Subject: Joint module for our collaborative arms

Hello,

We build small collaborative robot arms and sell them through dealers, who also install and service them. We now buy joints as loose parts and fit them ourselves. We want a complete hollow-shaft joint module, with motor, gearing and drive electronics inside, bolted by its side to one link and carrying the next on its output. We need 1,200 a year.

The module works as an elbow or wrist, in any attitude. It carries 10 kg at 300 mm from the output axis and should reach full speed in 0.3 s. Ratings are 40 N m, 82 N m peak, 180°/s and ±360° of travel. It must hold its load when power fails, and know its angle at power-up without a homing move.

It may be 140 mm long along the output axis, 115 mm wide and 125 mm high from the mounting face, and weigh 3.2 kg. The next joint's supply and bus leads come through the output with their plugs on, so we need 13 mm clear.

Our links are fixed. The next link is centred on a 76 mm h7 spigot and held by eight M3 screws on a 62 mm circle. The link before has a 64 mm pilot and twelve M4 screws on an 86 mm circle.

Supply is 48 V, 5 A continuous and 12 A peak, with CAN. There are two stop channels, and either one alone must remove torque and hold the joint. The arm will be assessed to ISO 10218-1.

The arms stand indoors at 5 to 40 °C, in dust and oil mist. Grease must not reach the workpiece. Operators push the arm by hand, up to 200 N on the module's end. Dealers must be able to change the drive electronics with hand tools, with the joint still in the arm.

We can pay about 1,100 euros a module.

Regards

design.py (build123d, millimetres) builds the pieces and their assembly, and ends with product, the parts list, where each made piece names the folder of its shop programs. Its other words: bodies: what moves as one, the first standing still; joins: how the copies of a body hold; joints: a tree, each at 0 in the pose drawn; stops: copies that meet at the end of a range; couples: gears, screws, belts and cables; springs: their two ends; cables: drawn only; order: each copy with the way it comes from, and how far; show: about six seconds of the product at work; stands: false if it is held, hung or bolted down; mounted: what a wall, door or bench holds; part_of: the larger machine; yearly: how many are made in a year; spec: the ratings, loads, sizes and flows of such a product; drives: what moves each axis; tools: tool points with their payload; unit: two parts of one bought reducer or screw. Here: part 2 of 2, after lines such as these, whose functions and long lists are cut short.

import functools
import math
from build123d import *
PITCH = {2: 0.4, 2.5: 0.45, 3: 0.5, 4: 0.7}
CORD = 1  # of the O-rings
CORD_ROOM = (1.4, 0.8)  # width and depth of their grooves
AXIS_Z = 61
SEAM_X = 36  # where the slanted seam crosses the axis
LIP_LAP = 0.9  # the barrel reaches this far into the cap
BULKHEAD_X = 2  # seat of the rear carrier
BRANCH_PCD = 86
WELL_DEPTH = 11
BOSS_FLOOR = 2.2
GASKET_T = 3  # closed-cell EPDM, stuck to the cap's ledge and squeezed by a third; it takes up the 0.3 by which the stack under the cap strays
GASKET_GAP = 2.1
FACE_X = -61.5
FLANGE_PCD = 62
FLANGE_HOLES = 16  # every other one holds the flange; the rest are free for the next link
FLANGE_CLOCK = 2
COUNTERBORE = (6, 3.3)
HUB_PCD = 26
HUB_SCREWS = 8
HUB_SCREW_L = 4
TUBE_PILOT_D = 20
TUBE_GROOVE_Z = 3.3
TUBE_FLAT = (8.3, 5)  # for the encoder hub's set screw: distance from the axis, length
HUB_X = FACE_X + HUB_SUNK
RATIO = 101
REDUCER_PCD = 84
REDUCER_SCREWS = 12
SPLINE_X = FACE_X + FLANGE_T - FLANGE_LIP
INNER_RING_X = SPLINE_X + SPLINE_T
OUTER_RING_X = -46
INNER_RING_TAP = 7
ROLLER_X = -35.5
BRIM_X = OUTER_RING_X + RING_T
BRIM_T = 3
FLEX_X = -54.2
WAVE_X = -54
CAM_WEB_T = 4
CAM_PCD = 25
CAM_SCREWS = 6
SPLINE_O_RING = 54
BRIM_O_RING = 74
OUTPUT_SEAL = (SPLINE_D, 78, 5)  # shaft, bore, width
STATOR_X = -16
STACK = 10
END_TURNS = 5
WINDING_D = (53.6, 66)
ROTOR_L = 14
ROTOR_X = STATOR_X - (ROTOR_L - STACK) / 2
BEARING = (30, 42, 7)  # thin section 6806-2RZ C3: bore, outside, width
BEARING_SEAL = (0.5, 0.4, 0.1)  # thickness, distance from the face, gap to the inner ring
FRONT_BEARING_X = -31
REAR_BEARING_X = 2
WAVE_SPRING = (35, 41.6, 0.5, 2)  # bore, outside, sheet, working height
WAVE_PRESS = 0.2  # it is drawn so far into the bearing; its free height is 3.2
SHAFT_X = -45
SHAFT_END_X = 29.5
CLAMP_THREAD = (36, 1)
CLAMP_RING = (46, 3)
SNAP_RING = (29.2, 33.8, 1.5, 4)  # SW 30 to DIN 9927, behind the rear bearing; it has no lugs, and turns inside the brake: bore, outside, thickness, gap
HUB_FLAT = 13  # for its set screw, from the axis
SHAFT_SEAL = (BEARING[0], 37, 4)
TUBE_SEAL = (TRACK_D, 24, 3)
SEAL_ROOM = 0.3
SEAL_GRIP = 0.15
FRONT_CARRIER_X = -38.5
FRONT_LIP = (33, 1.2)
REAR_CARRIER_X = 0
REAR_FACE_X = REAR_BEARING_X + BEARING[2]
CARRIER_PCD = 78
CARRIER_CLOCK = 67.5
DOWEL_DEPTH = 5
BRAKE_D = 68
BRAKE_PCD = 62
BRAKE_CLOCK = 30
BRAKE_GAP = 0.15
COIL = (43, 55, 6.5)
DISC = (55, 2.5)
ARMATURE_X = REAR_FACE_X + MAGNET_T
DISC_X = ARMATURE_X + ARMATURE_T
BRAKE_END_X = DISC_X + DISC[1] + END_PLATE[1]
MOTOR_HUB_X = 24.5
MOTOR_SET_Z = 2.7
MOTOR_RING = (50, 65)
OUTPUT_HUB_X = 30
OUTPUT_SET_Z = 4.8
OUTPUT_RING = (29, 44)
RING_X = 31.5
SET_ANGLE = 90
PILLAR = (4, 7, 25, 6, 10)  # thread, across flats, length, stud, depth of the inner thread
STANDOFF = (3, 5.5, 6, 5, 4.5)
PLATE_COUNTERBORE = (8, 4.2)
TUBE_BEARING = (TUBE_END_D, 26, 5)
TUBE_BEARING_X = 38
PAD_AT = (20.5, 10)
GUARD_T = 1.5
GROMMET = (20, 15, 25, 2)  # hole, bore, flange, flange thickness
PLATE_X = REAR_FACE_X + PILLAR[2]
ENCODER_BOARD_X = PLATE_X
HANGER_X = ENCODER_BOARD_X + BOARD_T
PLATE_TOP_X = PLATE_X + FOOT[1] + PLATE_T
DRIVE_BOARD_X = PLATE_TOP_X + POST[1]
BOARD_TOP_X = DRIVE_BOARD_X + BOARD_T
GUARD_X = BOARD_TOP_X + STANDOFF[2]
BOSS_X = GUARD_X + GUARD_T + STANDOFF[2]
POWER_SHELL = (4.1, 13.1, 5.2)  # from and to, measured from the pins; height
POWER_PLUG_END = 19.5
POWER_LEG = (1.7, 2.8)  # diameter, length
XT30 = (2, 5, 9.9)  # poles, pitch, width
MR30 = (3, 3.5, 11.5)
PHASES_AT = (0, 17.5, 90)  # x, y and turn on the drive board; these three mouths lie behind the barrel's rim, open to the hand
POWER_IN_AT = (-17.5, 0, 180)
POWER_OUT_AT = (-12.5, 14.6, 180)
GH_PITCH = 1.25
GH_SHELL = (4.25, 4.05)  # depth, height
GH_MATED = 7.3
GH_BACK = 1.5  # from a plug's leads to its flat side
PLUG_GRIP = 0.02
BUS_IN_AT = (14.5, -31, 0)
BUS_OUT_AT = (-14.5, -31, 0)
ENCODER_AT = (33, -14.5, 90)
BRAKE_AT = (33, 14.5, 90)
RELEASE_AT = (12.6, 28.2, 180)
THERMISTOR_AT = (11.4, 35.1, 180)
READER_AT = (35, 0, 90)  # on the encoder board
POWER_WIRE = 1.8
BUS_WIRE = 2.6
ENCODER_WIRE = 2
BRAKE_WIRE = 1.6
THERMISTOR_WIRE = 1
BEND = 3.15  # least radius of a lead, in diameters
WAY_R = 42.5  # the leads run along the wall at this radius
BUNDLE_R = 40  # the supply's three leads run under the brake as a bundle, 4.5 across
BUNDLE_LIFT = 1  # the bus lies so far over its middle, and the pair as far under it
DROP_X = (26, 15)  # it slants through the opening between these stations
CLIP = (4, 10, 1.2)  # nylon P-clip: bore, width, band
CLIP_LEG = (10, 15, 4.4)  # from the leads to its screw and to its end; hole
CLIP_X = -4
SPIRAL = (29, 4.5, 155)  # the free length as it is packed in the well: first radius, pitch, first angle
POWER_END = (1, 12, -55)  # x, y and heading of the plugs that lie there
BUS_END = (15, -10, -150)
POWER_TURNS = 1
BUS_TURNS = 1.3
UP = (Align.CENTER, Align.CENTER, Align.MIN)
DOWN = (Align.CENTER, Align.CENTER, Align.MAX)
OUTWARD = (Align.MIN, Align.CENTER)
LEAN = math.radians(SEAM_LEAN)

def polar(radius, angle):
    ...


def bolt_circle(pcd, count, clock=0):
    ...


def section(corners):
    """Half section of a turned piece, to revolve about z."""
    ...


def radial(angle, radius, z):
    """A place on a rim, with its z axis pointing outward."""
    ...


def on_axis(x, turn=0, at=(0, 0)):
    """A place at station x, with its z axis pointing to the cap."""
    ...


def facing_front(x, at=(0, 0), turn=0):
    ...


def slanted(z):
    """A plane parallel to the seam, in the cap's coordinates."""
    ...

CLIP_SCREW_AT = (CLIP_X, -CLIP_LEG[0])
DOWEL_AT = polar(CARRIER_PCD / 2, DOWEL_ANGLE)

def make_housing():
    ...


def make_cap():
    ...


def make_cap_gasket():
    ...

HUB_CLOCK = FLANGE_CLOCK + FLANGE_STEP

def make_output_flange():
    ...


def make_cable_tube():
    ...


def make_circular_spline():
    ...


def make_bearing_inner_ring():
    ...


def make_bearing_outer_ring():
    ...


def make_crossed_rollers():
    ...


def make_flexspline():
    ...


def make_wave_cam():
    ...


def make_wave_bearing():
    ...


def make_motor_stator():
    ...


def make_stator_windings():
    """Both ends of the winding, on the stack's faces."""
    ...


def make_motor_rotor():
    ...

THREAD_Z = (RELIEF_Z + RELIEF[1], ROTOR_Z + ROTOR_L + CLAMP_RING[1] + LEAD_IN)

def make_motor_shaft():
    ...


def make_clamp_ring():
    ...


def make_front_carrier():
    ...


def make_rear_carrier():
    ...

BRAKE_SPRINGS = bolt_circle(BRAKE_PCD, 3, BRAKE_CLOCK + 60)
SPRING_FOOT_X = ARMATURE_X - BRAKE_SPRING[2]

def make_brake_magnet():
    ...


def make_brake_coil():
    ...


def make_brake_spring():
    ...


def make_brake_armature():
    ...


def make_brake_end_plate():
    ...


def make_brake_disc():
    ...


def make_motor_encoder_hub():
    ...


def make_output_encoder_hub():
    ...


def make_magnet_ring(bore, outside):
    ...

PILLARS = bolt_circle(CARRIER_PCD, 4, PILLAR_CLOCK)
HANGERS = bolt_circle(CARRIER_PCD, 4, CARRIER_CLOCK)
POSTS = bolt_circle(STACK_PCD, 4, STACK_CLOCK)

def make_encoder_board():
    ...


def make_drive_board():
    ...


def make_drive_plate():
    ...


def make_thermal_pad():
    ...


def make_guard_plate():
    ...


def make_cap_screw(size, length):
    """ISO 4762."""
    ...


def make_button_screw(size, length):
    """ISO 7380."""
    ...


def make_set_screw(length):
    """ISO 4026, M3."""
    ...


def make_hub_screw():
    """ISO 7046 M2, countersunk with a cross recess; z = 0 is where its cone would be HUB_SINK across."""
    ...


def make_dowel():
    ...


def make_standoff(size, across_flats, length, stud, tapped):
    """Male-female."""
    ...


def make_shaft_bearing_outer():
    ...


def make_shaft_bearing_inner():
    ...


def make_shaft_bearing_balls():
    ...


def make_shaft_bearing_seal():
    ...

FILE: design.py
def make_snap_ring():
    bore, outside, thickness, gap = SNAP_RING
    with BuildPart() as ring:
        with BuildSketch():
            Circle(outside / 2)
            Circle(bore / 2, mode=Mode.SUBTRACT)
            Rectangle(outside, gap, align=OUTWARD, mode=Mode.SUBTRACT)
        extrude(amount=thickness)
    return ring.part


def make_tube_bearing_ring(bore, outside):
    with BuildPart() as ring:
        revolve(section([(bore, 0), (outside, 0, 0.1), (outside, TUBE_BEARING[2], 0.1), (bore, TUBE_BEARING[2])]), Axis.Z)
    return ring.part


def make_wave_spring():
    bore, outside, sheet, height = WAVE_SPRING
    wave = (height + WAVE_PRESS - sheet) / 2
    rims = [Edge.make_spline([(*polar(d / 2, a), wave + wave * math.cos(math.radians(3 * a))) for a in range(0, 360, 10)], periodic=True) for d in (bore, outside)]
    with BuildPart() as spring:
        extrude(Face.make_surface_from_curves(*rims), sheet, (0, 0, 1))
    return spring.part


def make_lip_seal(shaft, bore, width):
    """The air side lies on z = 0, and the lip faces the grease at +z."""
    case = [(0.93, 0), (1, 0.1), (1, 0.9), (0.93, 1), (0.76, 1), (0.72, 0.95), (0.72, 0.28)]
    lip = [(0.3, 0.28), (0.25, 0.42), (0.36, 0.6), (0.36, 0.88), (0.3, 0.95), (0.23, 0.95), (0, 0.75), (0, 0.69), (0.15, 0.28), (0.05, 0.1), (0.05, 0)]
    with BuildPart() as seal:
        revolve(section([(shaft + a * (bore + SEAL_GRIP - shaft), b * width) for a, b in case + lip]), Axis.Z)
    return seal.part


def make_o_ring(bore):
    with BuildPart() as ring:
        Torus((bore + CORD) / 2, CORD / 2)
    return ring.part


def make_guard_grommet():
    """The guard's rear face lies on z = 0."""
    hole, bore, flange, lip = GROMMET
    with BuildPart() as grommet:
        with Locations((0, 0, lip / 2), (0, 0, -GUARD_T - lip / 2)):
            Cylinder(flange / 2, lip)
        fillet(grommet.edges(), 0.4 * lip)
        Cylinder(hole / 2, GUARD_T, align=DOWN)
        Hole(bore / 2)
        fillet(grommet.edges().filter_by(GeomType.CIRCLE).filter_by(lambda e: math.isclose(e.radius, bore / 2)), 0.2 * lip)
    return grommet.part


CLIP_LEGS_T = 2 * CLIP[2] + 0.2


def make_lead_clip():
    """Its lower leg lies on z = 0, and the leads run along y."""
    (bore, width, band), (to_screw, to_end, hole) = CLIP, CLIP_LEG
    loop, knee, upper = (bore + band) / 2, 1 + band / 2, CLIP_LEGS_T - band / 2  # to the middle of the band
    centre = loop + band / 2
    fall = math.degrees(math.asin((centre - upper - knee) / (loop + knee)))
    knee_x = polar(loop + knee, fall)[0]
    with BuildPart() as clip:
        with BuildLine(Plane.XZ) as path:
            Line((to_end, band / 2), (0, band / 2))
            CenterArc((0, centre), loop, -90, -270 - fall)
            CenterArc((knee_x, upper + knee), knee, 180 - fall, 90 + fall)
            Line((knee_x, upper), (to_end, upper))
        with BuildSketch(Plane((to_end, 0, band / 2), x_dir=(0, 1, 0), z_dir=(-1, 0, 0))):
            Rectangle(width, band)
        sweep(path=path.line)
        with Locations((to_screw, 0)):
            Hole(hole / 2)
        fillet(clip.edges().filter_by(Axis.Z).group_by(Axis.X)[-1], 0.4 * width)
    return clip.part


# ---------------------------------------------------------------- connectors


def keyed_mouth(width, wall, x):
    """Section of a power connector at x, with one side bevelled as its key."""
    half, low, high, key = width / 2 - wall, wall, POWER_SHELL[2] - wall, 1.2
    corners = [(-half, low), (half - key, low), (half, low + key), (half, high - key), (half - key, high), (-half, high)]
    return Face(Wire.make_polygon([(x, y, z) for y, z in corners]))


def make_power_socket(poles, pitch, width):
    """Right-angle socket; the origin lies on the board between its pins, and the mouth looks along +x."""
    back, mouth, height = POWER_SHELL
    with BuildPart() as socket:
        extrude(keyed_mouth(width, 0, back), mouth - back, (1, 0, 0))
        extrude(keyed_mouth(width, 0.6, back + 3), mouth - back, (1, 0, 0), mode=Mode.SUBTRACT)
        with GridLocations(1, pitch, 1, poles):
            Box(1.4, 1.4, height / 2 + 0.7, align=UP)
            Cylinder(POWER_LEG[0] / 2, POWER_LEG[1], align=DOWN)
            with Locations((0, 0, height / 2)):
                Box(back + 1, 1.4, 1.4, align=(Align.MIN, Align.CENTER, Align.CENTER))
    return socket.part


def make_power_plug(poles, pitch, width):
    back, mouth, _ = POWER_SHELL
    with BuildPart() as plug:
        extrude(keyed_mouth(width, 0.6 - PLUG_GRIP, back + 3), mouth - back - 3, (1, 0, 0))
        extrude(keyed_mouth(width, 0, mouth), POWER_PLUG_END - mouth, (1, 0, 0))
    return plug.part


def signal_nose(poles, grip):
    """Section of a GH plug's nose at the socket's floor, with its key."""
    with BuildSketch(Plane.XY.offset(1)) as nose:
        Rectangle(GH_PITCH * (poles + 1) + 2 * grip, 2.2 + 2 * grip)
        with Locations((0, 1.1)):
            Rectangle(GH_PITCH * (poles - 1), 1.6)
    return nose.sketch


def make_signal_socket(poles):
    """Upright JST GH socket, standing on z = 0."""
    nose = signal_nose(poles, 0)
    with BuildPart() as socket:
        with Locations((0, 0.375)):
            Box(GH_PITCH * (poles - 1) + 4.5, *GH_SHELL, align=UP)
        extrude(nose, GH_SHELL[1], mode=Mode.SUBTRACT)
    return socket.part


def make_signal_plug(poles):
    nose = signal_nose(poles, PLUG_GRIP)
    with BuildPart() as plug:
        extrude(nose, GH_SHELL[1] - 1)
        with Locations((0, 0.375, GH_SHELL[1])):
            Box(GH_PITCH * (poles + 1.4), 2 * (GH_BACK + 0.375), GH_MATED - GH_SHELL[1], align=UP)
    return plug.part


def board_place(at, x=BOARD_TOP_X):
    return on_axis(x, at[2], at[:2])


def in_well(at, z=0):
    """A place on the branch's face, with its x axis along the heading of the leads."""
    return Pos(*at[:2], z) * Rot(0, 0, at[2])


# ---------------------------------------------------------------- harness


def spot(x, u, v):
    """A point at station x and at (u, v) across the axis."""
    return Vector(x, u, AXIS_Z + v)


def lead(d, finish, corners, tail=()):
    """A cable of diameter d along straight runs through corners, with the least bends; then on through the tail's places and directions."""
    radius, runs = BEND * d, [(b - a).normalized() for a, b in zip(corners, corners[1:])]
    points = [(corners[0], runs[0])]
    for corner, before, after in zip(corners[1:], runs, runs[1:]):
        half = math.radians(before.get_angle(after)) / 2
        middle = corner + (after - before).normalized() * radius * (1 / math.cos(half) - 1)
        points += [(corner - before * radius * math.tan(half), before), (middle, (before + after).normalized()), (corner + after * radius * math.tan(half), after)]
    points += tail or [(corners[-1], runs[-1])]
    points = [p for p, q in zip(points, points[1:]) if (p[0] - q[0]).length > 0.3] + points[-1:]
    return {"d": d, "finish": finish, "through": [["housing", list(at), list(way)] for at, way in points]}


def into_signal_plug(d, u, v, at):
    """Corners of a lead that rises at (u, v), arches over and comes down into the plug at `at`."""
    plug = BOARD_TOP_X + GH_MATED
    return [spot(plug + BEND * d, u, v), spot(plug + BEND * d, *at[:2]), spot(plug, *at[:2])]


def supply_lead(d, finish, from_board, side, lift, turns, end):
    """One of the bundle: from its plug on the board under the brake, through the opening and the clip, and round the well to its free end."""
    run_z, clip_z, floor_z = AXIS_Z - BUNDLE_R + lift, WELL_DEPTH - CLIP[0] / 2 - CLIP[2] + lift, POWER_SHELL[2] / 2 + 1.5 * lift
    mitre = lift * math.tan(math.atan2(run_z - clip_z, DROP_X[0] - DROP_X[1]) / 2)

    def spiral(turn):
        sunk = 1 - math.exp(-(4 * turn) ** 2)  # within its first half turn
        return Vector(*polar(SPIRAL[0] - side - SPIRAL[1] * turn, SPIRAL[2] - 360 * turn), clip_z + (floor_z - clip_z) * sunk)

    tail = [(spiral(t), (spiral(t + 0.001) - spiral(t)).normalized()) for t in (turns * k / 16 for k in range(17))]
    start, way = tail[0]
    return lead(d, finish, [
        *from_board, Vector(PLATE_X, side, run_z), Vector(DROP_X[0] - mitre, side, run_z), Vector(DROP_X[1] - mitre, side, clip_z),
        start - way * ((start.Y - side) / way.Y), start,
    ], [*tail, (end.position, end.x_axis.direction)])


def harness():
    pins, wall = BOARD_TOP_X + POWER_SHELL[2] / 2, WAY_R + 0.2
    coils, coil_r = STATOR_X + STACK + END_TURNS, sum(WINDING_D) / 4
    leads = []
    for u, colour in ((-MR30[1], "blue"), (0, "yellow"), (MR30[1], "green")):  # motor phases
        leads.append(lead(POWER_WIRE, f"{colour} rubber", [
            spot(coils, u, coil_r), spot(coils + 3, u, coil_r), spot(coils + 14, u, wall), spot(pins, u, wall), spot(pins, u, PHASES_AT[1] + POWER_PLUG_END)]))
    leads.append(lead(THERMISTOR_WIRE, "white plastic", [
        spot(coils, 5.5, coil_r), spot(coils + 3, 5.5, coil_r), spot(coils + 14, 5.5, wall), *into_signal_plug(THERMISTOR_WIRE, 5.5, wall, THERMISTOR_AT)]))
    leads.append(lead(BRAKE_WIRE, "red plastic", [
        spot(REAR_FACE_X + 4, *polar(BRAKE_D / 2, 0)), spot(REAR_FACE_X + 4, WAY_R, 0), *into_signal_plug(BRAKE_WIRE, WAY_R, 0, BRAKE_AT)]))
    leads.append(lead(ENCODER_WIRE, "grey plastic", [
        spot(HANGER_X + GH_MATED, *READER_AT[:2]), *into_signal_plug(ENCODER_WIRE, *READER_AT[:2], ENCODER_AT)]))
    plug_u, rim = POWER_IN_AT[0] - POWER_PLUG_END, wall + 0.6
    for side, colour, x, first_bend in ((1, "black", pins + 2, 7), (-1, "red", pins - 0.6, 7.8)):  # the supply's pair, side by side along the wall to the lowest notch
        u, v = side * POWER_WIRE / 2, side * XT30[1] / 2
        along_wall = [spot(x, *polar(rim, angle)) for angle in (198 - 5 * side, *range(210, 270, 15))]
        corners = [spot(pins, plug_u, v), spot(pins, plug_u - first_bend, v), *along_wall, spot(x, u, -rim)]
        leads.append(supply_lead(POWER_WIRE, f"{colour} rubber", corners, u, -BUNDLE_LIFT, POWER_TURNS, in_well(POWER_END, POWER_SHELL[2] / 2) * Pos(0, -v)))
    corners = into_signal_plug(BUS_WIRE, 0, BUNDLE_LIFT - BUNDLE_R - 0.6, BUS_IN_AT)[::-1]
    leads.append(supply_lead(BUS_WIRE, "violet plastic", corners, 0, BUNDLE_LIFT, BUS_TURNS, in_well(BUS_END, GH_BACK)))
    return leads


if __name__ == "__main__":
    flange_screw, reducer_screw, cam_screw, carrier_screw = make_cap_screw(3, 16), make_cap_screw(3, 35), make_cap_screw(2.5, 8), make_cap_screw(3, 12)
    brake_screw, board_screw, cap_screw = (make_button_screw(3, length) for length in (20, 8, 6))
    hub_screw, plate_screw, pillar, standoff = make_hub_screw(), make_cap_screw(4, 12), make_standoff(*PILLAR), make_standoff(*STANDOFF)
    outer_race, inner_race, balls = make_shaft_bearing_outer(), make_shaft_bearing_inner(), make_shaft_bearing_balls()
    bearing_seal, brake_spring = make_shaft_bearing_seal(), make_brake_spring()
    power_socket, power_plug = make_power_socket(*XT30), make_power_plug(*XT30)
    bus_socket, bus_plug, encoder_socket, encoder_plug = make_signal_socket(6), make_signal_plug(6), make_signal_socket(5), make_signal_plug(5)
    bearings = (FRONT_BEARING_X, REAR_BEARING_X)
    seal_stations = [x + z for x in bearings for z in (BEARING_SEAL[1], BEARING[2] - BEARING_SEAL[1] - BEARING_SEAL[0])]
    encoder_places = [board_place(READER_AT, HANGER_X), board_place(ENCODER_AT)]
    power_plug_places = [board_place(POWER_IN_AT), in_well(POWER_END, POWER_SHELL[2]) * Rot(0, 180, 0) * Pos(-POWER_PLUG_END, 0)]
    bus_plug_places = [board_place(BUS_IN_AT), in_well(BUS_END, GH_BACK) * Rot(90, -90, 0) * Pos(0, 0, -GH_MATED)]
    assembly = Compound(children=[
        Location((0, 0, 0)) * make_housing(),  # Housing-1
        on_axis(SEAM_X) * make_cap(),  # Cap-1
        on_axis(SEAM_X + LIP_LAP) * slanted(0).location * Pos(0, 0, GASKET_GAP * math.cos(LEAN) - GASKET_T) * make_cap_gasket(),  # Cap gasket-1
        *[on_axis(BOSS_X + BOSS_FLOOR, 0, at) * cap_screw for at in POSTS],  # Cap screw
        on_axis(FACE_X) * make_output_flange(),  # Output flange-1
        *[facing_front(FACE_X + COUNTERBORE[1], at) * flange_screw for at in bolt_circle(FLANGE_PCD, FLANGE_HOLES // 2, FLANGE_CLOCK)],  # Flange screw
        on_axis(HUB_X) * make_cable_tube(),  # Cable tube-1
        *[facing_front(HUB_X, at) * hub_screw for at in bolt_circle(HUB_PCD, HUB_SCREWS, HUB_CLOCK)],  # Hub screw
        on_axis(HUB_X + TUBE_GROOVE_Z + CORD_ROOM[0] / 2) * make_o_ring(TUBE_PILOT_D - CORD_ROOM[1] - CORD),  # Tube O ring-1
        on_axis(SPLINE_X + CORD_ROOM[1] / 2) * make_o_ring(SPLINE_O_RING),  # Flange O ring-1
        on_axis(BRIM_X + BRIM_T - CORD_ROOM[1] / 2) * make_o_ring(BRIM_O_RING),  # Brim O ring-1
        on_axis(SPLINE_X, FLANGE_CLOCK) * make_circular_spline(),  # Circular spline-1
        on_axis(INNER_RING_X, FLANGE_CLOCK) * make_bearing_inner_ring(),  # Output bearing inner ring-1
        on_axis(OUTER_RING_X) * make_bearing_outer_ring(),  # Output bearing outer ring-1
        on_axis(ROLLER_X) * make_crossed_rollers(),  # Output bearing rollers-1
        on_axis(OUTER_RING_X) * make_lip_seal(*OUTPUT_SEAL),  # Output seal-1
        on_axis(FLEX_X) * make_flexspline(),  # Flexspline-1
        on_axis(WAVE_X) * make_wave_cam(),  # Wave generator cam-1
        on_axis(WAVE_X) * make_wave_bearing(),  # Wave generator bearing-1
        *[facing_front(OUTER_RING_X, at) * reducer_screw for at in bolt_circle(REDUCER_PCD, REDUCER_SCREWS)],  # Reducer screw
        *[facing_front(SHAFT_X - CAM_WEB_T, at) * cam_screw for at in bolt_circle(CAM_PCD, CAM_SCREWS)],  # Cam screw
        on_axis(FRONT_CARRIER_X) * make_front_carrier(),  # Front carrier-1
        facing_front(FRONT_CARRIER_X + FRONT_LIP[1] + SHAFT_SEAL[2]) * make_lip_seal(*SHAFT_SEAL),  # Shaft seal-1
        on_axis(FRONT_BEARING_X - WAVE_SPRING[3]) * make_wave_spring(),  # Wave spring-1
        *[on_axis(x) * outer_race for x in bearings],  # Shaft bearing outer ring
        *[on_axis(x) * inner_race for x in bearings],  # Shaft bearing inner ring
        *[on_axis(x) * balls for x in bearings],  # Shaft bearing balls
        *[on_axis(x) * bearing_seal for x in seal_stations],  # Shaft bearing seal
        on_axis(SHAFT_X) * make_motor_shaft(),  # Motor shaft-1
        on_axis(REAR_FACE_X) * make_snap_ring(),  # Shaft snap ring-1
        on_axis(ROTOR_X) * make_motor_rotor(),  # Motor rotor-1
        on_axis(ROTOR_X + ROTOR_L) * make_clamp_ring(),  # Rotor clamp ring-1
        on_axis(STATOR_X) * make_motor_stator(),  # Motor stator-1
        on_axis(STATOR_X) * make_stator_windings(),  # Stator windings-1
        facing_front(SHAFT_END_X - SEAL_ROOM) * make_lip_seal(*TUBE_SEAL),  # Tube seal-1
        on_axis(REAR_CARRIER_X) * make_rear_carrier(),  # Rear carrier-1
        on_axis(BULKHEAD_X - DOWEL_DEPTH, 0, DOWEL_AT) * make_dowel(),  # Dowel-1
        *[on_axis(REAR_FACE_X, 0, at) * carrier_screw for at in bolt_circle(CARRIER_PCD, 4, CARRIER_CLOCK)],  # Carrier screw
        on_axis(REAR_FACE_X) * make_brake_magnet(),  # Brake magnet-1
        on_axis(ARMATURE_X - BRAKE_GAP - COIL[2]) * make_brake_coil(),  # Brake coil-1
        *[on_axis(SPRING_FOOT_X, 0, at) * brake_spring for at in BRAKE_SPRINGS],  # Brake spring
        on_axis(ARMATURE_X) * make_brake_armature(),  # Brake armature-1
        on_axis(DISC_X) * make_brake_disc(),  # Brake disc-1
        on_axis(DISC_X + DISC[1]) * make_brake_end_plate(),  # Brake end plate-1
        *[on_axis(BRAKE_END_X, 0, at) * brake_screw for at in bolt_circle(BRAKE_PCD, 3, BRAKE_CLOCK)],  # Brake screw
        on_axis(MOTOR_HUB_X) * make_motor_encoder_hub(),  # Motor encoder hub-1
        on_axis(RING_X) * make_magnet_ring(*MOTOR_RING),  # Motor encoder ring-1
        on_axis(MOTOR_HUB_X) * radial(SET_ANGLE, HUB_FLAT + 10, MOTOR_SET_Z) * make_set_screw(10),  # Motor hub set screw-1
        on_axis(OUTPUT_HUB_X) * make_output_encoder_hub(),  # Output encoder hub-1
        on_axis(RING_X) * make_magnet_ring(*OUTPUT_RING),  # Output encoder ring-1
        on_axis(OUTPUT_HUB_X) * radial(SET_ANGLE, TUBE_FLAT[0] + 3, OUTPUT_SET_Z) * make_set_screw(3),  # Output hub set screw-1
        *[on_axis(REAR_FACE_X, 0, at) * pillar for at in PILLARS],  # Pillar
        on_axis(ENCODER_BOARD_X) * make_encoder_board(),  # Encoder board-1
        *[facing_front(ENCODER_BOARD_X, at) * board_screw for at in HANGERS],  # Board screw
        on_axis(PLATE_X) * make_drive_plate(),  # Drive plate-1
        *[on_axis(PLATE_TOP_X - PLATE_COUNTERBORE[1], 0, at) * plate_screw for at in PILLARS],  # Plate screw
        on_axis(TUBE_BEARING_X) * make_tube_bearing_ring(TUBE_BEARING[0], 19.9),  # Tube bearing inner ring-1
        on_axis(TUBE_BEARING_X) * make_tube_bearing_ring(20.4, TUBE_BEARING[1]),  # Tube bearing outer ring-1
        on_axis(PLATE_TOP_X, 0, PAD_AT) * make_thermal_pad(),  # Thermal pad-1
        on_axis(DRIVE_BOARD_X) * make_drive_board(),  # Drive board-1
        *[on_axis(x, 0, at) * standoff for x in (BOARD_TOP_X, GUARD_X + GUARD_T) for at in POSTS],  # Standoff
        on_axis(GUARD_X) * make_guard_plate(),  # Guard plate-1
        on_axis(GUARD_X + GUARD_T) * make_guard_grommet(),  # Guard grommet-1
        Pos(CLIP_X, 0, WELL_DEPTH) * Rot(180, 0, 90) * make_lead_clip(),  # Lead clip-1
        Pos(*CLIP_SCREW_AT, WELL_DEPTH - CLIP_LEGS_T) * Rot(180, 0, 0) * make_button_screw(4, 8),  # Clip screw-1
        *[board_place(at) * power_socket for at in (POWER_IN_AT, POWER_OUT_AT)],  # Power socket
        *[place * power_plug for place in power_plug_places],  # Power plug
        board_place(PHASES_AT) * make_power_socket(*MR30),  # Phase socket-1
        board_place(PHASES_AT) * make_power_plug(*MR30),  # Phase plug-1
        *[board_place(at) * bus_socket for at in (BUS_IN_AT, BUS_OUT_AT)],  # Bus socket
        *[place * bus_plug for place in bus_plug_places],  # Bus plug
        *[place * encoder_socket for place in encoder_places],  # Encoder socket
        *[place * encoder_plug for place in encoder_places],  # Encoder plug
        board_place(BRAKE_AT) * make_signal_socket(3),  # Brake socket-1
        board_place(BRAKE_AT) * make_signal_plug(3),  # Brake plug-1
        board_place(RELEASE_AT) * make_signal_socket(3),  # Brake release socket-1
        board_place(THERMISTOR_AT) * make_signal_socket(2),  # Thermistor socket-1
        board_place(THERMISTOR_AT) * make_signal_plug(2),  # Thermistor plug-1
    ])


def copies(name, last, first=1):
    return [f"{name}-{k}" for k in range(first, last + 1)]


def made(folder, material, finish, **more):
    return {"folder": folder, "material": material, "finish": finish, **more}


def bought(name, material, finish, grams, **more):
    return {"bought": name, "material": material, "finish": finish, "grams": grams, **more}


def thread(male, d, start, end, at=(0, 0), pitch=None):
    return {"male": male, "d": d, "pitch": pitch or PITCH[d], "from": [*at, start], "to": [*at, end]}


def standoff_entry(material, sizes, grams):
    size, _, length, stud, tapped = sizes
    threads = [thread(True, size, 0, -stud), thread(False, size, length, length - tapped)]
    return bought(f"{material} hex pillar M{size}, {length} long with a {stud} mm stud", material, material, grams, threads=threads)


def from_front(*names, travel=70):
    return {"put": list(names), "from": [-1, 0, 0], "travel": travel}


def from_rear(*names, travel=60):
    return {"put": list(names), "from": [1, 0, 0], "travel": travel}


def from_below(*names):
    return {"put": list(names), "from": [0, 0, -1], "travel": 25}


def shaft_bearing(k):
    return [f"Shaft bearing {part}-{k}" for part in ("outer ring", "balls", "inner ring")] + copies("Shaft bearing seal", 2 * k, 2 * k - 1)


REDUCER = "strain wave reducer, hat type 20 with crossed roller bearing, 100 to 1, 40 N m"
MOTOR = "frameless torque motor 70 x 10, bore 40, 0.75 N m, 48 V, with thermistor"
BRAKE = "slim spring-applied brake 1.2 N m, 48 V 6 W, square bore 27.5, 68 x 15"
SHAFT_BEARING = "sealed thin section bearing 30 x 42 x 7, 6806-2RZ C3, greased for life, radial, 2.9 kN"
PLUGGED = [("Power", 1), ("Phase", 1), ("Bus", 1), ("Encoder", 2), ("Brake", 1), ("Thermistor", 1)]  # on the drive board
SOCKETS = [f"{name} socket-{k}" for name, k in [*PLUGGED, ("Power", 2), ("Bus", 2), ("Brake release", 1)]]
CENTRE = [0, 0, AXIS_Z]

product = {
    "name": "Robot joint module",
    "yearly": 1200,
    "pieces": {
        "Housing": made("housing", "aluminium A356", "satin aluminium"),
        "Cap": made("cap", "PC-ABS", "#14528c plastic"),
        "Cap gasket": made("cap_gasket", "foam", "black foam"),
        "Output flange": made("output_flange", "aluminium 7075-T6", "aluminium"),
        "Cable tube": made("cable_tube", "stainless steel 420", "stainless steel"),
        "Front carrier": made("front_carrier", "aluminium 6061-T6", "aluminium"),
        "Rear carrier": made("rear_carrier", "aluminium 6061-T6", "aluminium"),
        "Motor shaft": made("motor_shaft", "alloy steel 42CrMo4", "ground steel", threads=[thread(True, CLAMP_THREAD[0], *THREAD_Z, pitch=CLAMP_THREAD[1])]),
        "Rotor clamp ring": made("clamp_ring", "aluminium 7075-T6", "aluminium", threads=[thread(False, CLAMP_THREAD[0], 0, CLAMP_RING[1], pitch=CLAMP_THREAD[1])]),
        "Motor encoder hub": made("motor_encoder_hub", "aluminium 6061-T6", "aluminium"),
        "Output encoder hub": made("output_encoder_hub", "aluminium 6061-T6", "aluminium"),
        "Drive plate": made("drive_plate", "aluminium 6061-T6", "aluminium"),
        "Guard plate": made("guard_plate", "aluminium 5052-H32", "aluminium"),
        "Encoder board": made("encoder_board", "FR4", "green"),
        "Drive board": made("drive_board", "FR4", "green"),
        "Circular spline": bought(REDUCER, "ductile iron", "blackened steel", 93),
        "Flexspline": bought(REDUCER, "alloy steel", "bright steel", 76),
        "Wave generator cam": bought(REDUCER, "alloy steel", "bright steel", 37),
        "Wave generator bearing": bought(REDUCER, "bearing steel", "ground steel", 26),
        "Output bearing inner ring": bought(REDUCER, "bearing steel", "blackened steel", 197, threads=[thread(False, 3, 0, INNER_RING_TAP, at) for at in bolt_circle(FLANGE_PCD, FLANGE_HOLES)]),
        "Output bearing outer ring": bought(REDUCER, "bearing steel", "grey steel", 265),
        "Output bearing rollers": bought(REDUCER, "bearing steel", "ground steel", 23),
        "Motor stator": bought(MOTOR, "laminated silicon steel", "steel", 89),
        "Stator windings": bought(MOTOR, "copper, potted", "copper", 103),
        "Motor rotor": bought(MOTOR, "steel ring with neodymium magnets", "nickel", 72),
        "Brake magnet": bought(BRAKE, "mild steel S235", "zinc steel", 121),
        "Brake coil": bought(BRAKE, "copper, potted", "copper", 32),
        "Brake spring": bought(BRAKE, "spring steel", "bright steel", 0.23),
        "Brake armature": bought(BRAKE, "mild steel S235", "grey steel", 38),
        "Brake disc": bought(BRAKE, "friction lining on aluminium", "brown plastic", 10),
        "Brake end plate": bought(BRAKE, "mild steel S235", "grey steel", 28),
        "Shaft bearing outer ring": bought(SHAFT_BEARING, "bearing steel", "ground steel", 12),
        "Shaft bearing inner ring": bought(SHAFT_BEARING, "bearing steel", "ground steel", 10.2),
        "Shaft bearing balls": bought(SHAFT_BEARING, "steel balls in a brass cage", "brass", 2.8),
        "Shaft bearing seal": bought(SHAFT_BEARING, "rubber NBR on steel", "black rubber", 0.3),
        "Tube bearing inner ring": {"bought": "BEARING 6803"},
        "Tube bearing outer ring": {"bought": "BEARING 6803"},
        "Wave spring": bought("wave spring washer for bearing 6004, 41.6 x 35 x 0.5, 75 N at 2 mm", "spring steel", "bright steel", 1.6, flexible=True),
        "Shaft snap ring": bought("flat snap ring SW 30, DIN 9927, for a 30 mm shaft, groove 29.2 x 1.6", "spring steel", "blackened steel", 2.6, flexible=True),
        "Output seal": bought("rotary shaft seal 70 x 78 x 5, nbr", "rubber NBR", "black rubber", 5),
        "Shaft seal": bought("rotary shaft seal 30 x 37 x 4, nbr", "rubber NBR", "black rubber", 1.5),
        "Tube seal": bought("rotary shaft seal 18 x 24 x 3, nbr", "rubber NBR", "black rubber", 0.7),
        "Tube O ring": {"bought": "ORING 18x1"},  # drawn stretched into its groove
        "Flange O ring": {"bought": f"ORING {SPLINE_O_RING}x{CORD}"},
        "Brim O ring": {"bought": f"ORING {BRIM_O_RING}x{CORD}"},
        "Motor encoder ring": bought("magnetic encoder ring 65 x 50, two tracks, 64 pole pairs", "bonded ferrite on steel", "black plastic", 9),
        "Output encoder ring": bought("magnetic encoder ring 44 x 29, two tracks, 32 pole pairs, absolute 18 bit", "bonded ferrite on steel", "black plastic", 6),
        "Thermal pad": bought("self-adhesive thermal gap pad 13 x 26 x 1, 3 W/mK", "filled acrylic rubber", "grey rubber", 0.8),
        "Guard grommet": bought("rubber grommet for a 20 mm hole, 20 x 15, 1.5 mm panel", "rubber", "black rubber", 1.9, flexible=True),  # its flange folds to go through the hole
        "Lead clip": bought("nylon P-clip 4 mm, 10 wide, M4, black", "pa6", "black plastic", 0.55, flexible=True),
        "Power socket": bought("XT30PW-M board connector, 2 poles, 15 A", "PA6 with brass contacts", "yellow plastic", 1.2),
        "Power plug": bought("XT30U-F cable plug, 2 poles, 15 A", "PA6 with brass contacts", "yellow plastic", 1),
        "Phase socket": bought("MR30PW-M board connector, 3 poles, 15 A", "PA6 with brass contacts", "yellow plastic", 1.6),
        "Phase plug": bought("MR30-FB cable plug, 3 poles, 15 A", "PA6 with brass contacts", "yellow plastic", 1.4),
        **{f"{name} {part}": bought(f"JST GH {kind}, {poles} poles, 50 V 1 A", "PA6 with brass contacts", "white plastic", 0.2)
           for name, poles in (("Bus", 6), ("Encoder", 5), ("Brake", 3), ("Thermistor", 2)) for part, kind in (("socket", "board connector"), ("plug", "cable plug"))},
        "Brake release socket": bought("JST GH board connector, 3 poles, 50 V 1 A", "PA6 with brass contacts", "white plastic", 0.2),
        "Pillar": standoff_entry("aluminium", PILLAR, 2.7),
        "Standoff": standoff_entry("brass", STANDOFF, 1.4),
        "Dowel": {"bought": "ISO2338 3x8"},
        # Class 12.9. Friction at the flange, 4 kN each, holds 150 N m, and 300 with the next link's eight; at the brim, 3.6 kN each, 270 N m.
        "Flange screw": {"bought": "ISO4762 M3x16", "finish": "nickel"},
        "Reducer screw": {"bought": "ISO4762 M3x35", "finish": "nickel"},
        "Hub screw": bought(f"countersunk screw with cross recess, ISO 7046 M2 x {HUB_SCREW_L}", "stainless steel 304", "stainless steel", 0.12, threads=[thread(True, 2, -1.2, -HUB_SCREW_L)]),
        "Cam screw": {"bought": "ISO4762 M2.5x8"},
        "Carrier screw": {"bought": "ISO4762 M3x12"},
        "Brake screw": {"bought": "ISO7380 M3x20"},
        "Plate screw": {"bought": "ISO4762 M4x12"},
        "Board screw": {"bought": "ISO7380 M3x8"},
        "Clip screw": {"bought": "ISO7380 M4x8"},
        # The O-ring in the groove under this head is not drawn
        "Cap screw": bought("self-sealing button head screw M3 x 6, with a nylon patch", "stainless steel 304", "stainless steel", 0.5, threads=[thread(True, 3, 0, -6)]),
        "Motor hub set screw": {"bought": "ISO4026 M3x10"},
        "Output hub set screw": {"bought": "ISO4026 M3x3"},
    },
    # Balls and rollers stand still with the housing, and both races of the wave generator's bearing turn with its cam
    "bodies": {
        "housing": ["Housing-1"],
        "output": [
            "Output flange-1", "Cable tube-1", "Circular spline-1", "Output bearing inner ring-1", "Tube O ring-1", "Flange O ring-1",
            "Output encoder hub-1", "Output encoder ring-1", "Output hub set screw-1", "Tube bearing inner ring-1",
            *copies("Flange screw", FLANGE_HOLES // 2), *copies("Hub screw", HUB_SCREWS),
        ],
        "rotor": [
            "Motor shaft-1", "Shaft snap ring-1", "Motor rotor-1", "Rotor clamp ring-1", "Wave generator cam-1", "Wave generator bearing-1", "Brake disc-1", "Tube seal-1",
            "Motor encoder hub-1", "Motor encoder ring-1", "Motor hub set screw-1", *copies("Shaft bearing inner ring", 2), *copies("Cam screw", CAM_SCREWS),
        ],
        "armature": ["Brake armature-1"],
    },
    # Every thread but those of the cap's screws takes a drop of threadlocker
    "joins": [
        ["Motor stator-1", "Housing-1", "glue"],
        ["Motor rotor-1", "Motor shaft-1", "glue"],
        ["Dowel-1", "Housing-1", "press"],
        ["Shaft bearing inner ring-1", "Motor shaft-1", "press"],
        ["Shaft bearing inner ring-2", "Motor shaft-1", "press"],
        ["Shaft snap ring-1", "Motor shaft-1", "snap"],
        ["Output seal-1", "Output bearing outer ring-1", "press"],
        ["Shaft seal-1", "Front carrier-1", "press"],
        ["Tube seal-1", "Motor shaft-1", "press"],
        ["Tube bearing inner ring-1", "Cable tube-1", "press"],
        ["Motor encoder ring-1", "Motor encoder hub-1", "glue"],
        ["Output encoder ring-1", "Output encoder hub-1", "glue"],
        ["Thermal pad-1", "Drive plate-1", "glue"],
        ["Cap gasket-1", "Cap-1", "glue"],
        ["Encoder socket-1", "Encoder board-1", "solder"],
        *[[socket, "Drive board-1", "solder"] for socket in SOCKETS],
        # The power plugs hold by their sprung contacts and the signal plugs by a latch; neither is drawn
        ["Encoder plug-1", "Encoder socket-1", "press"],
        *[[f"{name} plug-{k}", f"{name} socket-{k}", "press"] for name, k in PLUGGED],
    ],
    # The output's range is the controller's. The encoder board keeps the count of turns in FRAM, and the brake holds the joint while the power is off.
    "joints": [
        {"name": "output", "type": "hinge", "on": "housing", "moves": "output", "at": [ROLLER_X, 0, AXIS_Z], "axis": [1, 0, 0], "range": [-360, 360]},
        {"name": "rotor", "type": "hinge", "on": "housing", "moves": "rotor", "at": CENTRE, "axis": [1, 0, 0]},
        {"name": "brake", "type": "slide", "on": "housing", "moves": "armature", "at": [ARMATURE_X, 0, AXIS_Z], "axis": [-1, 0, 0], "range": [0, BRAKE_GAP]},
    ],
    "stops": [
        {"joint": "brake", "at": 0, "between": ["Brake armature-1", "Brake disc-1"]},
        {"joint": "brake", "at": BRAKE_GAP, "between": ["Brake armature-1", "Brake magnet-1"]},
    ],
    "springs": [{"copy": f"Brake spring-{k}", "from": ["housing", list(spot(SPRING_FOOT_X, *at))], "to": ["armature", list(spot(ARMATURE_X, *at))]} for k, at in enumerate(BRAKE_SPRINGS, 1)],
    "couples": [{"follows": "rotor", "drive": "output", "ratio": RATIO, "between": ["Wave generator bearing-1", "Circular spline-1"], "unit": True}],
    # The motor gives 0.75 N m x 101 x 65 % = 49 N m and 3500 rpm / 101 = 208 deg/s; the reducer's ratings are the limit.
    "drives": [{"joint": "output", "by": ["Motor stator-1", "Motor rotor-1"], "rated": 40, "peak": 82, "speed": 180, "brake": True}],
    # 10 kg at 0.3 m from the axis ask 29 N m, and 39 to reach full speed in 0.3 s.
    "tools": [{"on": "Output flange-1", "at": [FACE_X, 0, AXIS_Z], "payload_kg": 10}],

    # Rails
    #   48 V, 5 A (12 A peak): from the arm's controller, which limits it to 15 A and burns the braking energy in its own resistor;
    #     by the red and black pair to J1, on to the next joint at J2, and through F1 (12 A) to this one; F2 (0.5 A) guards the brake's branch
    #   5 V, 0.5 A: LM5164 step-down converter, for the encoders;  3.3 V, 0.2 A: AP2112K, for the controller and the CAN transceiver
    #   24 V, 2 x 5 mA: the two stop channels, from the controller's stop button, in the violet bus lead
    # Loads and inputs
    #   motor, 7.2 A (12 A peak) at the crest: DRV8353, which trips at 18 A when hot, and six MOSFETs, J3, blue, yellow and green leads of 1 mm2
    #   brake, 48 V 0.13 A: a high and a low switch, both read back, with a 30 V clamp, J7, red two-core lead; it closes without current
    #   brake release: 48 V from a separate supply at J9, under the cap, opens the brake while the drive is off or stopped
    #   motor and output encoders: encoder board, J6, grey five-core lead
    #   thermistors in the winding (J8, white lead) and beside the bridge: the drive cuts its current back from 110 and 85 C
    #   CAN and stop channels: in at J4, out at J5; one gates the driver's enable and the brake's high switch, the other the phase enables and the low switch
    # The bore stays open. Each joint brings its own supply leads, loose fine-stranded cores that reach some 230 beyond the clip. In the arm they go
    # through the link and the tube of the joint before, are tied to its guard and plug into its J2 and J5; they twist over that whole length.
    "cables": harness(),
    "order": [
        {"put": ["Housing-1"]},
        from_front("Motor stator-1", "Stator windings-1"),
        from_rear("Dowel-1"),
        from_rear("Rear carrier-1"),
        from_rear(*copies("Carrier screw", 4)),
        {"group": "rotor", "steps": [
            {"put": ["Motor shaft-1"]}, from_rear("Motor rotor-1"), from_rear("Rotor clamp ring-1"), from_front(*shaft_bearing(1), travel=30), from_rear("Tube seal-1", travel=15),
        ]},
        from_front("@rotor", travel=90),  # on an arbor, which keeps the magnets off the stator until both bearings are in
        from_rear(*shaft_bearing(2)),
        from_rear("Shaft snap ring-1"),
        {"group": "front carrier", "steps": [{"put": ["Front carrier-1"]}, from_rear("Shaft seal-1", travel=25), from_rear("Wave spring-1", travel=25)]},
        from_front("@front carrier"),
        from_front("Wave generator cam-1", "Wave generator bearing-1", travel=30),
        from_front(*copies("Cam screw", CAM_SCREWS), travel=30),
        {"group": "reducer", "steps": [  # greased, and slid on while the shaft is turned
            {"put": ["Output bearing outer ring-1", "Output bearing rollers-1", "Output bearing inner ring-1", "Flexspline-1", "Circular spline-1"]},
            from_front("Output seal-1", travel=20), from_rear("Brim O ring-1", travel=10), from_front("Flange O ring-1", travel=10),
        ]},
        from_front("@reducer"),
        from_front(*copies("Reducer screw", REDUCER_SCREWS)),
        from_front("Output flange-1", travel=30),
        from_front(*copies("Flange screw", FLANGE_HOLES // 2), travel=30),
        from_rear("Brake magnet-1", "Brake coil-1", *copies("Brake spring", 3), "Brake armature-1", "Brake disc-1", "Brake end plate-1"),
        from_rear(*copies("Brake screw", 3)),
        {"group": "tube", "steps": [{"put": ["Cable tube-1"]}, from_rear("Tube O ring-1", travel=110)]},
        from_front("@tube", travel=120),
        from_front(*copies("Hub screw", HUB_SCREWS), travel=20),
        from_rear(*copies("Pillar", 4)),
        {"group": "motor encoder", "steps": [{"put": ["Motor encoder hub-1"]}, from_rear("Motor encoder ring-1", travel=10)]},
        from_rear("@motor encoder"),  # a gauge on the pillars' tops, where the encoder board's face will lie, holds the ring square and sets the reader's gap of 0.4
        {"put": ["Motor hub set screw-1"], "from": [0, 0, 1], "travel": 40},
        {"group": "output encoder", "steps": [{"put": ["Output encoder hub-1"]}, from_rear("Output encoder ring-1", travel=15)]},
        from_rear("@output encoder"),  # set with the same gauge
        {"put": ["Output hub set screw-1"], "from": [0, 0, 1], "travel": 45},
        {"group": "encoder board", "steps": [{"put": ["Encoder board-1"]}, from_rear("Encoder socket-1", travel=10)]},
        {"group": "plate", "steps": [{"put": ["Drive plate-1"]}, from_front("@encoder board", travel=15), from_front(*copies("Board screw", 4), travel=15)]},
        from_rear("@plate", travel=30),
        from_rear("Tube bearing outer ring-1", "Tube bearing inner ring-1", travel=30),  # it centres the plate before that is screwed down
        from_rear(*copies("Plate screw", 4), travel=30),
        from_rear("Encoder plug-1", travel=25),
        from_rear("Thermal pad-1", travel=20),
        {"group": "drive", "steps": [{"put": ["Drive board-1"]}, from_rear(*SOCKETS, travel=10)]},
        from_rear("@drive", travel=30),
        from_rear(*copies("Standoff", 4), travel=25),
        {"put": ["Phase plug-1"], "from": [0, 0, 1], "travel": 20},
        {"put": ["Power plug-1"], "from": [0, -1, 0], "travel": 20},  # the supply's leads come up through the opening and the lowest notches
        from_rear(*[f"{name} plug-{k}" for name, k in PLUGGED[2:]], travel=20),
        from_below("Lead clip-1"),
        from_below("Clip screw-1"),
        from_below("Power plug-2", "Bus plug-2"),
        {"group": "guard", "steps": [{"put": ["Guard plate-1"]}, from_rear("Guard grommet-1", travel=10)]},
        from_rear("@guard", travel=20),
        from_rear(*copies("Standoff", 8, 5), travel=20),
        {"group": "cap", "steps": [{"put": ["Cap-1"]}, from_front("Cap gasket-1", travel=45)]},
        from_rear("@cap", travel=50),
        from_rear(*copies("Cap screw", 4), travel=20),
    ],
    "show": [
        {"move": {"brake": BRAKE_GAP}, "seconds": 0.3},
        {"move": {"output": 180}, "seconds": 1.4},
        {"move": {"output": -200}, "seconds": 2.8},
        {"move": {"output": 0}, "seconds": 1.5},
        {"move": {"brake": 0}, "seconds": 0.3},
    ],
    "stands": False,
    "mounted": ["Housing-1"],
    "part_of": "collaborative robot arm",
    "spec": {
        "grams": 2900,
        "size": [126, 100.4, 111],
        "volts": 48,
        "watts": 240,
        "mates": [["Output flange-1", f"PCD {FLANGE_PCD}"], ["Housing-1", f"PCD {BRANCH_PCD}"]],
        "loads": [{"joint": "output", "newton_metres": 82}, {"on": "Output flange-1", "newtons": 100, "way": [0, 0, -1]},
                  {"on": "Cap-1", "newtons": 200, "way": [-1, 0, 0]}],  # a hand that leads the arm
    },
}
